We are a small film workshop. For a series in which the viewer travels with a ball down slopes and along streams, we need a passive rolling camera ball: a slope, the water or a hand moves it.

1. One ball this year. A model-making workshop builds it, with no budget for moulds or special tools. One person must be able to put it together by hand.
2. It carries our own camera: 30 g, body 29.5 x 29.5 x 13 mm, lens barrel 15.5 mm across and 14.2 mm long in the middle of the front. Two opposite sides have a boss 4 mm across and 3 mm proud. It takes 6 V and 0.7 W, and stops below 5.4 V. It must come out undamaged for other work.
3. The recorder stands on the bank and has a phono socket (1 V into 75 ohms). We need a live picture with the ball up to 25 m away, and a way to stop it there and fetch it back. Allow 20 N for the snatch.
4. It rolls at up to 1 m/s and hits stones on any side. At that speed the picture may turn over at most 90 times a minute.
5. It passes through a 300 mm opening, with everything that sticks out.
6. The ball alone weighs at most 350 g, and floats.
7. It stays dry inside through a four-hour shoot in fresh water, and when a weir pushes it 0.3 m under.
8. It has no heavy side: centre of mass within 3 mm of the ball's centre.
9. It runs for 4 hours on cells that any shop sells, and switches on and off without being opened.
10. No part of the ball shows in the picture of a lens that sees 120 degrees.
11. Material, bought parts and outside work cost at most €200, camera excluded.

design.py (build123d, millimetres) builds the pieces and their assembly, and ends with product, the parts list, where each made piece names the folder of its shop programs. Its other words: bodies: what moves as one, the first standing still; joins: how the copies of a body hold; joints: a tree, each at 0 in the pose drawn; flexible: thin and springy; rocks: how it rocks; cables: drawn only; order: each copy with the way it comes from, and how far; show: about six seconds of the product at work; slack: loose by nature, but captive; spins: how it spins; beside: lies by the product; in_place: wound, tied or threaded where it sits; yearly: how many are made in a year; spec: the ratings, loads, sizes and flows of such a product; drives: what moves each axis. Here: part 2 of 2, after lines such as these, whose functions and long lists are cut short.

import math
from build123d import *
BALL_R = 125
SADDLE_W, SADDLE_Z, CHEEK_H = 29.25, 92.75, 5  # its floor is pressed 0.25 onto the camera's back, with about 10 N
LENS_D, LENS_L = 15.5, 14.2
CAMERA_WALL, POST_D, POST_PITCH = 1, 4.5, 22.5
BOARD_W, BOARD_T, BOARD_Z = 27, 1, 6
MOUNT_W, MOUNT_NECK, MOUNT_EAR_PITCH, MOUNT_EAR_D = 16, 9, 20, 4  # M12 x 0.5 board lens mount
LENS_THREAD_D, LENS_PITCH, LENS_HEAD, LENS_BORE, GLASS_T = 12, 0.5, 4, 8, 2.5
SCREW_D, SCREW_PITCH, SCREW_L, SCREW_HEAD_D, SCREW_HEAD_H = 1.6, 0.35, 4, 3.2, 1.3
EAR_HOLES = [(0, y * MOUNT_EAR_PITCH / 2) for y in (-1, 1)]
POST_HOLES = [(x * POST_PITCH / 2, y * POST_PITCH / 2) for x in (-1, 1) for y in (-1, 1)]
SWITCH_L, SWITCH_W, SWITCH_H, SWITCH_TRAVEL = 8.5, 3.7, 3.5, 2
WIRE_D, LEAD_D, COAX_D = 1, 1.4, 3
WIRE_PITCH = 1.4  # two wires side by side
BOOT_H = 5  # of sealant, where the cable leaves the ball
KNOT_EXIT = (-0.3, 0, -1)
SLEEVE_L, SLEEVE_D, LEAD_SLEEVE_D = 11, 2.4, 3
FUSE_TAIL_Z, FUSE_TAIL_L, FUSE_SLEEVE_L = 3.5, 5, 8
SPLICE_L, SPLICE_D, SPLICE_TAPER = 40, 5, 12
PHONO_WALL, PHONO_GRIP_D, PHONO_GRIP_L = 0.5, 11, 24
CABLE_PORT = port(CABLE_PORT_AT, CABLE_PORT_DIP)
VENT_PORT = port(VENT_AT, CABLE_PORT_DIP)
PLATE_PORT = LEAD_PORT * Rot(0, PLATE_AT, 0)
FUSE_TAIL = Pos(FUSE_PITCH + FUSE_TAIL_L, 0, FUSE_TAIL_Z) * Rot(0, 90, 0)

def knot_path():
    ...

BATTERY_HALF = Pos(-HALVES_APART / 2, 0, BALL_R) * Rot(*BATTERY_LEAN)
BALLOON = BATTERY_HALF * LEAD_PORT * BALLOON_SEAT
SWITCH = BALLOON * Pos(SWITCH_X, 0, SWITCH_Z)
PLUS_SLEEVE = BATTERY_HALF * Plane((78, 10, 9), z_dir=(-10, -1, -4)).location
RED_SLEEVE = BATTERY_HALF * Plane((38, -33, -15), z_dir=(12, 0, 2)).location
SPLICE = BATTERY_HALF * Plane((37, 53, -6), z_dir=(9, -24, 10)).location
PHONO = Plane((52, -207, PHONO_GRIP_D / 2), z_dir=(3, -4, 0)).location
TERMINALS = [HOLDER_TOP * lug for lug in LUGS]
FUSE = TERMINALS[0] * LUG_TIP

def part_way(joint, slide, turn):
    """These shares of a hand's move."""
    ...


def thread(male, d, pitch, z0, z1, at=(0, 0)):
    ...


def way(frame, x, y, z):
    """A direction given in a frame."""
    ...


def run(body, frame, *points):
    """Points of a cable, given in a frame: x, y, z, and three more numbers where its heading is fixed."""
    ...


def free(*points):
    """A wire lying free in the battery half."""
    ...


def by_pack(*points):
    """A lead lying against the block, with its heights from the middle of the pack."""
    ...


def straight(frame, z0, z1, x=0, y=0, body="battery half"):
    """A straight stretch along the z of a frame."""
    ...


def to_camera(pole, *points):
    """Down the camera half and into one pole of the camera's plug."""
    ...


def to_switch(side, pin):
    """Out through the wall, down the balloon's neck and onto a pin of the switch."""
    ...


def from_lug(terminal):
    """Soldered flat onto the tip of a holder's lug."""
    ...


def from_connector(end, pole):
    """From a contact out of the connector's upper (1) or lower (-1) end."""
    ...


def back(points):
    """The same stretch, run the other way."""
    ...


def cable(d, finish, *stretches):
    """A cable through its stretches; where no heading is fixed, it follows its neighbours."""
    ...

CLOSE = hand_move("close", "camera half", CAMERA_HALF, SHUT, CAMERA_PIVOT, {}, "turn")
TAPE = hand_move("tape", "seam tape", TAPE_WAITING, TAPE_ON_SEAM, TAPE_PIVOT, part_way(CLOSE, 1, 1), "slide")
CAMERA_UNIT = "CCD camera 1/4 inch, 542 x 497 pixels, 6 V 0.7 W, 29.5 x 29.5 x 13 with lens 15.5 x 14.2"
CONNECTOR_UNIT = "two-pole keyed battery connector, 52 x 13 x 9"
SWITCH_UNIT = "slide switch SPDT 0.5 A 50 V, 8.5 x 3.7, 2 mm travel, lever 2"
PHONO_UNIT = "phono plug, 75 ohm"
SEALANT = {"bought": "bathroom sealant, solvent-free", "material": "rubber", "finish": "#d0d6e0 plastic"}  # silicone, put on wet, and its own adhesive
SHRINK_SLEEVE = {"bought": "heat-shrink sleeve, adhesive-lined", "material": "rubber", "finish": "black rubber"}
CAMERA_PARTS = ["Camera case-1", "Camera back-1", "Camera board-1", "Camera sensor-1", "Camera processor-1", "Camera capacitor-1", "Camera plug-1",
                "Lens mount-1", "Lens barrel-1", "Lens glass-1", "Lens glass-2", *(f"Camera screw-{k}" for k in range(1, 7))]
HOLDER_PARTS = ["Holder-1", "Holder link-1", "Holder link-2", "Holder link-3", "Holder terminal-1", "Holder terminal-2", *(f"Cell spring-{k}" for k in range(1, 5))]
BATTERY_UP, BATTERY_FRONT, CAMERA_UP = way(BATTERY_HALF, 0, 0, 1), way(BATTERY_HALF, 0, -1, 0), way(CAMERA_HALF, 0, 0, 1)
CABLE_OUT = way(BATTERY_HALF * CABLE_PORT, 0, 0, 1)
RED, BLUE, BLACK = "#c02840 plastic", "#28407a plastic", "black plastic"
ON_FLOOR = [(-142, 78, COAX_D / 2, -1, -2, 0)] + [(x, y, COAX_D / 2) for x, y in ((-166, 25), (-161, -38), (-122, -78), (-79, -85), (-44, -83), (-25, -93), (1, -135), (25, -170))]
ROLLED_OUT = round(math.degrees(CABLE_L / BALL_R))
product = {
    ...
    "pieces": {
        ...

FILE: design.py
        "Battery socket": {"bought": CONNECTOR_UNIT, "material": "PA6", "finish": "#26282a plastic", "grams": 2},
        "Battery plug": {"bought": CONNECTOR_UNIT, "material": "PA6", "finish": "#26282a plastic", "grams": 2.5},
        "Connector contact": {"bought": CONNECTOR_UNIT, "material": "brass", "finish": "brass", "grams": 0.6},
        "Cable knot": {"bought": "coaxial video cable 75 ohm, 3 mm, 30 m", "material": "rubber", "finish": "black rubber"},
        "Cable sealant": {**SEALANT, "finish": "#a8b8c0 plastic"},
        "Lead sealant": SEALANT,
        "Balloon sealant": SEALANT,
        "Neck sealant": SEALANT,
        "Lug sealant": SEALANT,
        "Balloon": {"bought": "water balloon, latex", "material": "rubber NR", "finish": "#f0c010 plastic"},
        "Switch body": {"bought": SWITCH_UNIT, "material": "zinc steel", "finish": "zinc steel", "grams": 0.24},
        "Switch lever": {"bought": SWITCH_UNIT, "material": "pom", "finish": "black plastic", "grams": 0.04},
        "Fuse": {"bought": "resettable PTC fuse, radial leads, 0.4 A 60 V", "material": "epoxy", "finish": "black plastic", "grams": 0.3},
        "Fuse sleeve": SHRINK_SLEEVE,
        "Lead sleeve": SHRINK_SLEEVE,
        "Wire sleeve": SHRINK_SLEEVE,
        "Video splice": {"bought": "self-fusing insulating tape", "material": "rubber", "finish": "black rubber"},
        "Phono grip": {"bought": PHONO_UNIT, "material": "PVC", "finish": "black plastic", "grams": 2.5},
        "Phono contacts": {"bought": PHONO_UNIT, "material": "brass", "finish": "nickel", "grams": 2},
        "Camera case": {"bought": CAMERA_UNIT, "material": "zinc", "finish": "black paint", "grams": 14,
                        "threads": [thread(False, SCREW_D, SCREW_PITCH, BOARD_Z, BOARD_Z - SCREW_L, at) for at in POST_HOLES]},
        "Camera back": {"bought": CAMERA_UNIT, "material": "zinc", "finish": "black paint", "grams": 6},
        "Camera board": {"bought": CAMERA_UNIT, "material": "FR4", "finish": "green plastic", "grams": 2},
        "Camera sensor": {"bought": CAMERA_UNIT, "material": "ceramic", "finish": "#40506a plastic", "grams": 0.6},
        "Camera processor": {"bought": CAMERA_UNIT, "material": "epoxy", "finish": "black plastic", "grams": 0.2},
        "Camera capacitor": {"bought": CAMERA_UNIT, "material": "epoxy", "finish": "#e06428 plastic", "grams": 0.2},
        "Camera plug": {"bought": CAMERA_UNIT, "material": "PA6", "finish": "white plastic", "grams": 0.2},
        "Lens mount": {"bought": CAMERA_UNIT, "material": "aluminium", "finish": "black paint", "grams": 3.2,
                       "threads": [thread(False, LENS_THREAD_D, LENS_PITCH, -MOUNT_NECK, CAMERA_WALL), *(thread(False, SCREW_D, SCREW_PITCH, BOARD_Z, BOARD_Z - SCREW_L, at) for at in EAR_HOLES)]},
        "Lens barrel": {"bought": CAMERA_UNIT, "material": "aluminium", "finish": "black paint", "grams": 2.6, "threads": [thread(True, LENS_THREAD_D, LENS_PITCH, LENS_HEAD - LENS_L, 0)]},
        "Lens glass": {"bought": CAMERA_UNIT, "material": "glass", "finish": "clear", "grams": 0.2},
        "Camera screw": {"bought": CAMERA_UNIT, "material": "steel", "finish": "blackened steel", "grams": 0.1, "threads": [thread(True, SCREW_D, SCREW_PITCH, 0, -SCREW_L)]},
        "Seam tape": {"bought": "aluminium adhesive tape, 25 wide, 0.85 m", "material": "aluminium", "finish": "aluminium", "flexible": True},
    },
    "bodies": {
        "battery half": [],
        "camera half": ["Camera shell-1", "Window-1", *CAMERA_PARTS],
        "seam tape": ["Seam tape-1"],
        "switch lever": ["Switch lever-1"],
        "cable end": ["Phono grip-1", "Phono contacts-1"],
    },
    "joins": [
        ["Block-1", "Battery shell-1", "glue"],
        ["Rim band-1", "Battery shell-1", "glue"],
        *[[f"{piece}-1", "Battery shell-1", "glue"] for piece in ("Switch plate", "Cable washer", "Vent")],
        ["Window-1", "Camera shell-1", "glue"],  # an unbroken bead of the same foam-safe adhesive as at the block's foot
        *[["Foot glue-1", other, "glue"] for other in ("Block-1", "Battery shell-1")],
        # Push fits in foam, made and undone by hand; in use the block holds the camera, and the strap keeps the pack.
        ["Camera case-1", "Camera shell-1", "press"],
        ["Holder-1", "Block-1", "press"],
        *[[f"Camera {part}-1", "Camera board-1", "solder"] for part in ("sensor", "processor", "capacitor", "plug")],
        *[[f"Lens glass-{k}", "Lens barrel-1", "glue"] for k in (1, 2)],
        # As the holder is sold, its springs are riveted under the contacts
        *[[f"Cell spring-{k}", f"Holder {contact}", "weld"] for k, contact in enumerate(("link-2", "terminal-2", "link-3", "link-1"), 1)],
        # The strap is pulled tight and closed on itself by its hooks and loops, with no knot
        ["Strap-1", "Block-1", "tie"],
        ["Strap-1", "Battery socket-1", "tie"],
        ["Weight tape-1", "Block-1", "glue"],
        ["Weight tape-1", "Battery shell-1", "glue"],
        ["Weight tape-1", "Counterweight-1", "glue"],
        *[["Cable sealant-1", other, "glue"] for other in ("Battery shell-1", "Knot washer-1", "Cable washer-1", "Cable knot-1")],
        ["Lead sealant-1", "Battery shell-1", "glue"],
        ["Balloon sealant-1", "Switch plate-1", "glue"],
        ["Balloon sealant-1", "Balloon-1", "glue"],
        ["Neck sealant-1", "Balloon-1", "glue"],
        ["Neck sealant-1", "Switch guard-1", "glue"],
        ["Switch body-1", "Switch guard-1", "glue"],
        ["Fuse-1", "Holder terminal-1", "solder"],
        ["Fuse sleeve-1", "Fuse-1", "glue"],
        *[["Lug sealant-1", other, "glue"] for other in ("Holder terminal-1", "Holder terminal-2", "Fuse-1")],
    ],
    # The ball is passive and has no joint of its own. These are what a hand does to it, and its cable's twist.
    "joints": [
        # The camera half only lies beside the other, on its wires. A hand turns it over, lowers it and presses it on with 25 N, until rim
        # meets rim. The fingers feel the rims flush; a pen stroke across the seam clocks them, and the saddle's lead-in does the rest.
        CLOSE,
        TAPE,
        {"name": "power", "type": "slide", "on": "battery half", "moves": "switch lever", "at": SWITCH.position, "axis": way(SWITCH, 1, 0, 0), "range": [0, SWITCH_TRAVEL]},
        {"name": "twist", "type": "hinge", "on": "battery half", "moves": "cable end", "at": BATTERY_HALF.position, "axis": [0, -1, 0], "range": [-ROLLED_OUT, ROLLED_OUT], "slack": True},
    ],
    "beside": ["Seam tape-1"],
    "drives": [],  # water, a slope or a hand moves it
    # Shut, it turns about its centre: it can spin about the optical axis, which winds the cable round it, and rolls as far as
    # its cable reaches, best about the diameter from the switch to the cable, which keeps both off the ground.
    "spins": {"axis": BATTERY_UP, "at": BATTERY_HALF.position},
    "rocks": {"axis": [0, 1, 0], "centre": BATTERY_HALF.position, "range": [-ROLLED_OUT, ROLLED_OUT]},
    # One rail: 6 V from four AA cells in series, 0.12 A. There is no motor, brake, encoder, fan or regulator.
    # Fuse: on the plus lug, ahead of every lead and the connector; it trips at 0.8 A, and a short would draw over 5 A.
    # Switch, the only stop: holder plus, fuse, connector, thick red lead, blue wire, middle pin; end pin, red wire, splice, camera.
    # Camera, the only load and sensor: red and black wires for 6 V; blue and black wires for 1 V of video into 75 ohms,
    # spliced to core and screen of the coaxial cable, whose phono plug goes to a separate recorder.
    "cables": [
        cable(LEAD_D, RED, straight(FUSE * FUSE_TAIL, 0, FUSE_SLEEVE_L / 2), by_pack((14, -18, 32.5), (23, -14.5, 31), (32, -13.6, 25), (33.5, -14, 7), (34, -14, -12), (41, -16, -24), (37, -18, -36), (26, -18, -37)),
              back(from_connector(-1, -1))),
        cable(LEAD_D, BLACK, from_lug(TERMINALS[1]), by_pack((23, -20.5, 29.5), (33, -17.5, 25), (36, -16, 12), (36, -15.5, -10), (36.4, -17, -26, 0, 0, -1), (31.2, -17, -31.2, -1, 0, 0)),
              back(from_connector(-1, 1))),
        cable(LEAD_D, RED, from_connector(1, -1), free((27, -18, 29), (40, -17, 32), (57, -13, 32), (77, -5, 23), (89, 3, 15)), straight(PLUS_SLEEVE, -SLEEVE_L / 2, 0)),
        cable(WIRE_D, BLUE, straight(PLUS_SLEEVE, 0, SLEEVE_L / 2),
              free((61, 1, -2), (58, -8, -10), (62, -16, -14), (68, -23, -19), (60, -31, -25), (46, -46, -32), (33, -55, -36), (17, -59, -38), (5, -73, -34), (1, -92, -26), (-8, -95, -19), (-13.5, -97.5, -15)),
              to_switch(1, 0)),
        cable(WIRE_D, RED, back(to_switch(-1, 1)),
              free((-14, -97, -16.5), (-7, -92, -26), (-5, -78, -32), (5, -58, -38), (12, -42, -40), (3, -33, -38), (-14, -31, -34), (-29, -33, -29), (-16, -30, -23), (8, -31, -20), (22, -33, -18)),
              straight(RED_SLEEVE, -SLEEVE_L / 2, 0)),
        cable(WIRE_D, RED, straight(RED_SLEEVE, 0, SLEEVE_L / 2), free((59, -33, -4), (71, -33, 10), (79, -34, 36, 2, 0, 5)),
              to_camera(0, (-43, -83, 6, 3, 6, -4), (-36, -73, -16), (-27, -58, -44), (-24, -34, -72), (-24, -13, -90))),
        # The return and the video pair arch over the rims, with the slack that turning the camera half over takes
        cable(WIRE_D, BLACK, from_connector(1, 1), free((32, -18, 25, 1, 0, 0), (51, -17, 27), (69, -15, 36), (78, -18, 48, 3, -1, 5)),
              to_camera(1, (-43, -97, 45), (-34, -82, 27), (-28, -44, -41), (-25, -12, -89))),
        cable(WIRE_D, BLUE, straight(SPLICE, 0, SPLICE_L / 2, y=-WIRE_PITCH / 2), free((51, 25, 11), (69, 11, 35), (78, 1, 52, 1, 0, 1)),
              to_camera(2, (-71, -87, 34), (-46, -84, 36), (-33, -53, -27), (-27, -12, -88))),
        cable(WIRE_D, BLACK, straight(SPLICE, 0, SPLICE_L / 2, y=WIRE_PITCH / 2), free((50, 27, 13), (69, 14, 38), (77, 4, 55, 3, 0, 4)),
              to_camera(3, (-92, -93, 42), (-66, -81, 36), (-39, -60, -13), (-29, -11, -87))),
        # The video cable, on either side of its knot. Of the 30 m, the stretch next to the ball is drawn, with the plug at its end
        cable(COAX_D, "black rubber", straight(SPLICE, 0, -SPLICE_L / 2), back(run("battery half", BATTERY_HALF * CABLE_PORT, (*knot_path()[-1], *KNOT_EXIT)))),
        cable(COAX_D, "black rubber", run("battery half", BATTERY_HALF * CABLE_PORT, (0, 0, BALL_R + BOOT_H, 0, 0, 1)),
              free((12, 141, -45, 0, 0, -1)), run("cable end", Location(), (-121, 122, 36), *ON_FLOOR), straight(PHONO, -PHONO_GRIP_L / 2, PHONO_GRIP_L / 2, body="cable end")),
    ],
    "order": [
        {"put": ["Battery shell-1"]},
        {"put": ["Block-1"], "from": BATTERY_UP, "travel": 110},
        {"put": ["Foot glue-1"], "in_place": "poured"},
        {"put": ["Switch plate-1"], "from": way(BATTERY_HALF * PLATE_PORT, 0, 0, 1), "travel": 20},
        {"put": ["Cable washer-1"], "from": CABLE_OUT, "travel": 20},
        {"put": ["Vent-1"], "from": way(BATTERY_HALF * VENT_PORT, 0, 0, 1), "travel": 20},
        {"group": "pack", "steps": [  # soldered and sleeved on the bench, away from the foam
            {"put": HOLDER_PARTS},
            {"put": ["Fuse-1"], "from": BATTERY_UP, "travel": 20},
            {"put": ["Fuse sleeve-1"], "in_place": "threaded"},
            {"put": ["Lug sealant-1"], "in_place": "poured"},
            {"put": ["Cell-1", "Cell-2"], "from": BATTERY_FRONT, "travel": 20},
            {"put": ["Cell-3", "Cell-4"], "from": -BATTERY_FRONT, "travel": 20}]},
        {"put": ["@pack"], "path": [BATTERY_FRONT * 35, BATTERY_UP * 130]},
        {"put": ["Battery socket-1", "Battery plug-1", "Connector contact-1", "Connector contact-2"], "path": [BATTERY_FRONT * 10, BATTERY_UP * 130]},
        {"put": ["Strap-1"], "in_place": "wound"},
        {"group": "switch", "steps": [
            {"put": ["Switch guard-1"]},
            {"put": ["Switch body-1", "Switch lever-1"], "from": way(BALLOON, 0, 0, 1), "travel": 15},
            {"put": ["Balloon-1"], "in_place": "opened"},
            {"put": ["Neck sealant-1"], "in_place": "poured"}]},
        {"put": ["@switch"], "from": way(BALLOON, 0, 0, 1), "travel": 30},
        {"put": ["Phono grip-1", "Phono contacts-1"], "from": [0, -1, 0], "travel": 30},
        {"put": ["Knot washer-1"], "path": [CABLE_OUT * -20, BATTERY_UP * 50]},
        {"put": ["Cable knot-1"], "in_place": "tied"},
        {"put": ["Lead sleeve-1", "Wire sleeve-1"], "in_place": "threaded"},  # soldered and shrunk with the wires lifted out of the shell
        {"put": ["Video splice-1"], "in_place": "wound"},
        {"put": ["Lead sealant-1", "Balloon sealant-1", "Cable sealant-1"], "in_place": "poured"},
        {"put": ["Rim band-1"], "from": BATTERY_UP, "travel": 110},
        {"put": ["Counterweight-1"], "from": BATTERY_UP, "travel": 215},
        {"put": ["Weight tape-1"], "in_place": "wound"},  # laid over the cell and rubbed down
        {"group": "camera half", "steps": [
            {"put": ["Camera shell-1"]},
            {"put": ["Window-1"], "from": -CAMERA_UP, "travel": 10},
            {"put": CAMERA_PARTS, "from": CAMERA_UP, "travel": 125}]},
        {"put": ["@camera half"], "from": [1, 0, 0], "travel": 50},
        {"put": ["Seam tape-1"], "in_place": "wound"},
    ],
    "show": [
        {"move": part_way(CLOSE, 0, 1), "seconds": 1},
        {"move": part_way(CLOSE, 1, 1), "seconds": 0.7},
        {"move": part_way(TAPE, 1, 0), "seconds": 0.3},
        {"move": {**part_way(TAPE, 1, 1), "power": SWITCH_TRAVEL}, "seconds": 0.5},
        {"move": {"spin": 360}, "seconds": 0.8},
        {"move": {"rock": 360, "twist": 360}, "seconds": 1.6},
        {"move": {"rock": 0, "twist": 0}, "seconds": 1.6},
    ],
    # With shells of 20 g/l and a block of 40, the pieces add up to 281 g, and the wires to some 10 g more. Shut, the centre of mass lies 1.8 mm from the
    # ball's centre, about as far beside it as away from the lens, so that the ball comes to rest looking half upwards and not at the ground.
    # Alkaline cells stay above the camera's 5.4 V for about 0.5 Ah, which is four hours.
    "spec": {"grams": 309, "volts": 6, "watts": 0.7, "run_hours": 4, "loads": [
        {"on": "Cable knot-1", "newtons": 20, "way": CABLE_OUT},  # the cable snatches the ball at 1 m/s
        {"on": "Holder-1", "newtons": 30, "way": BATTERY_FRONT},  # the pack in a knock at that speed
        {"on": "Switch guard-1", "newtons": 120, "way": way(BALLOON, 0, 0, -1)},  # the ball lands on its switch
        {"on": "Block-1", "newtons": 25, "way": -BATTERY_UP, "at": (BATTERY_HALF * Pos(0, 0, SADDLE_Z)).position}]},  # the camera is pressed into the saddle
}
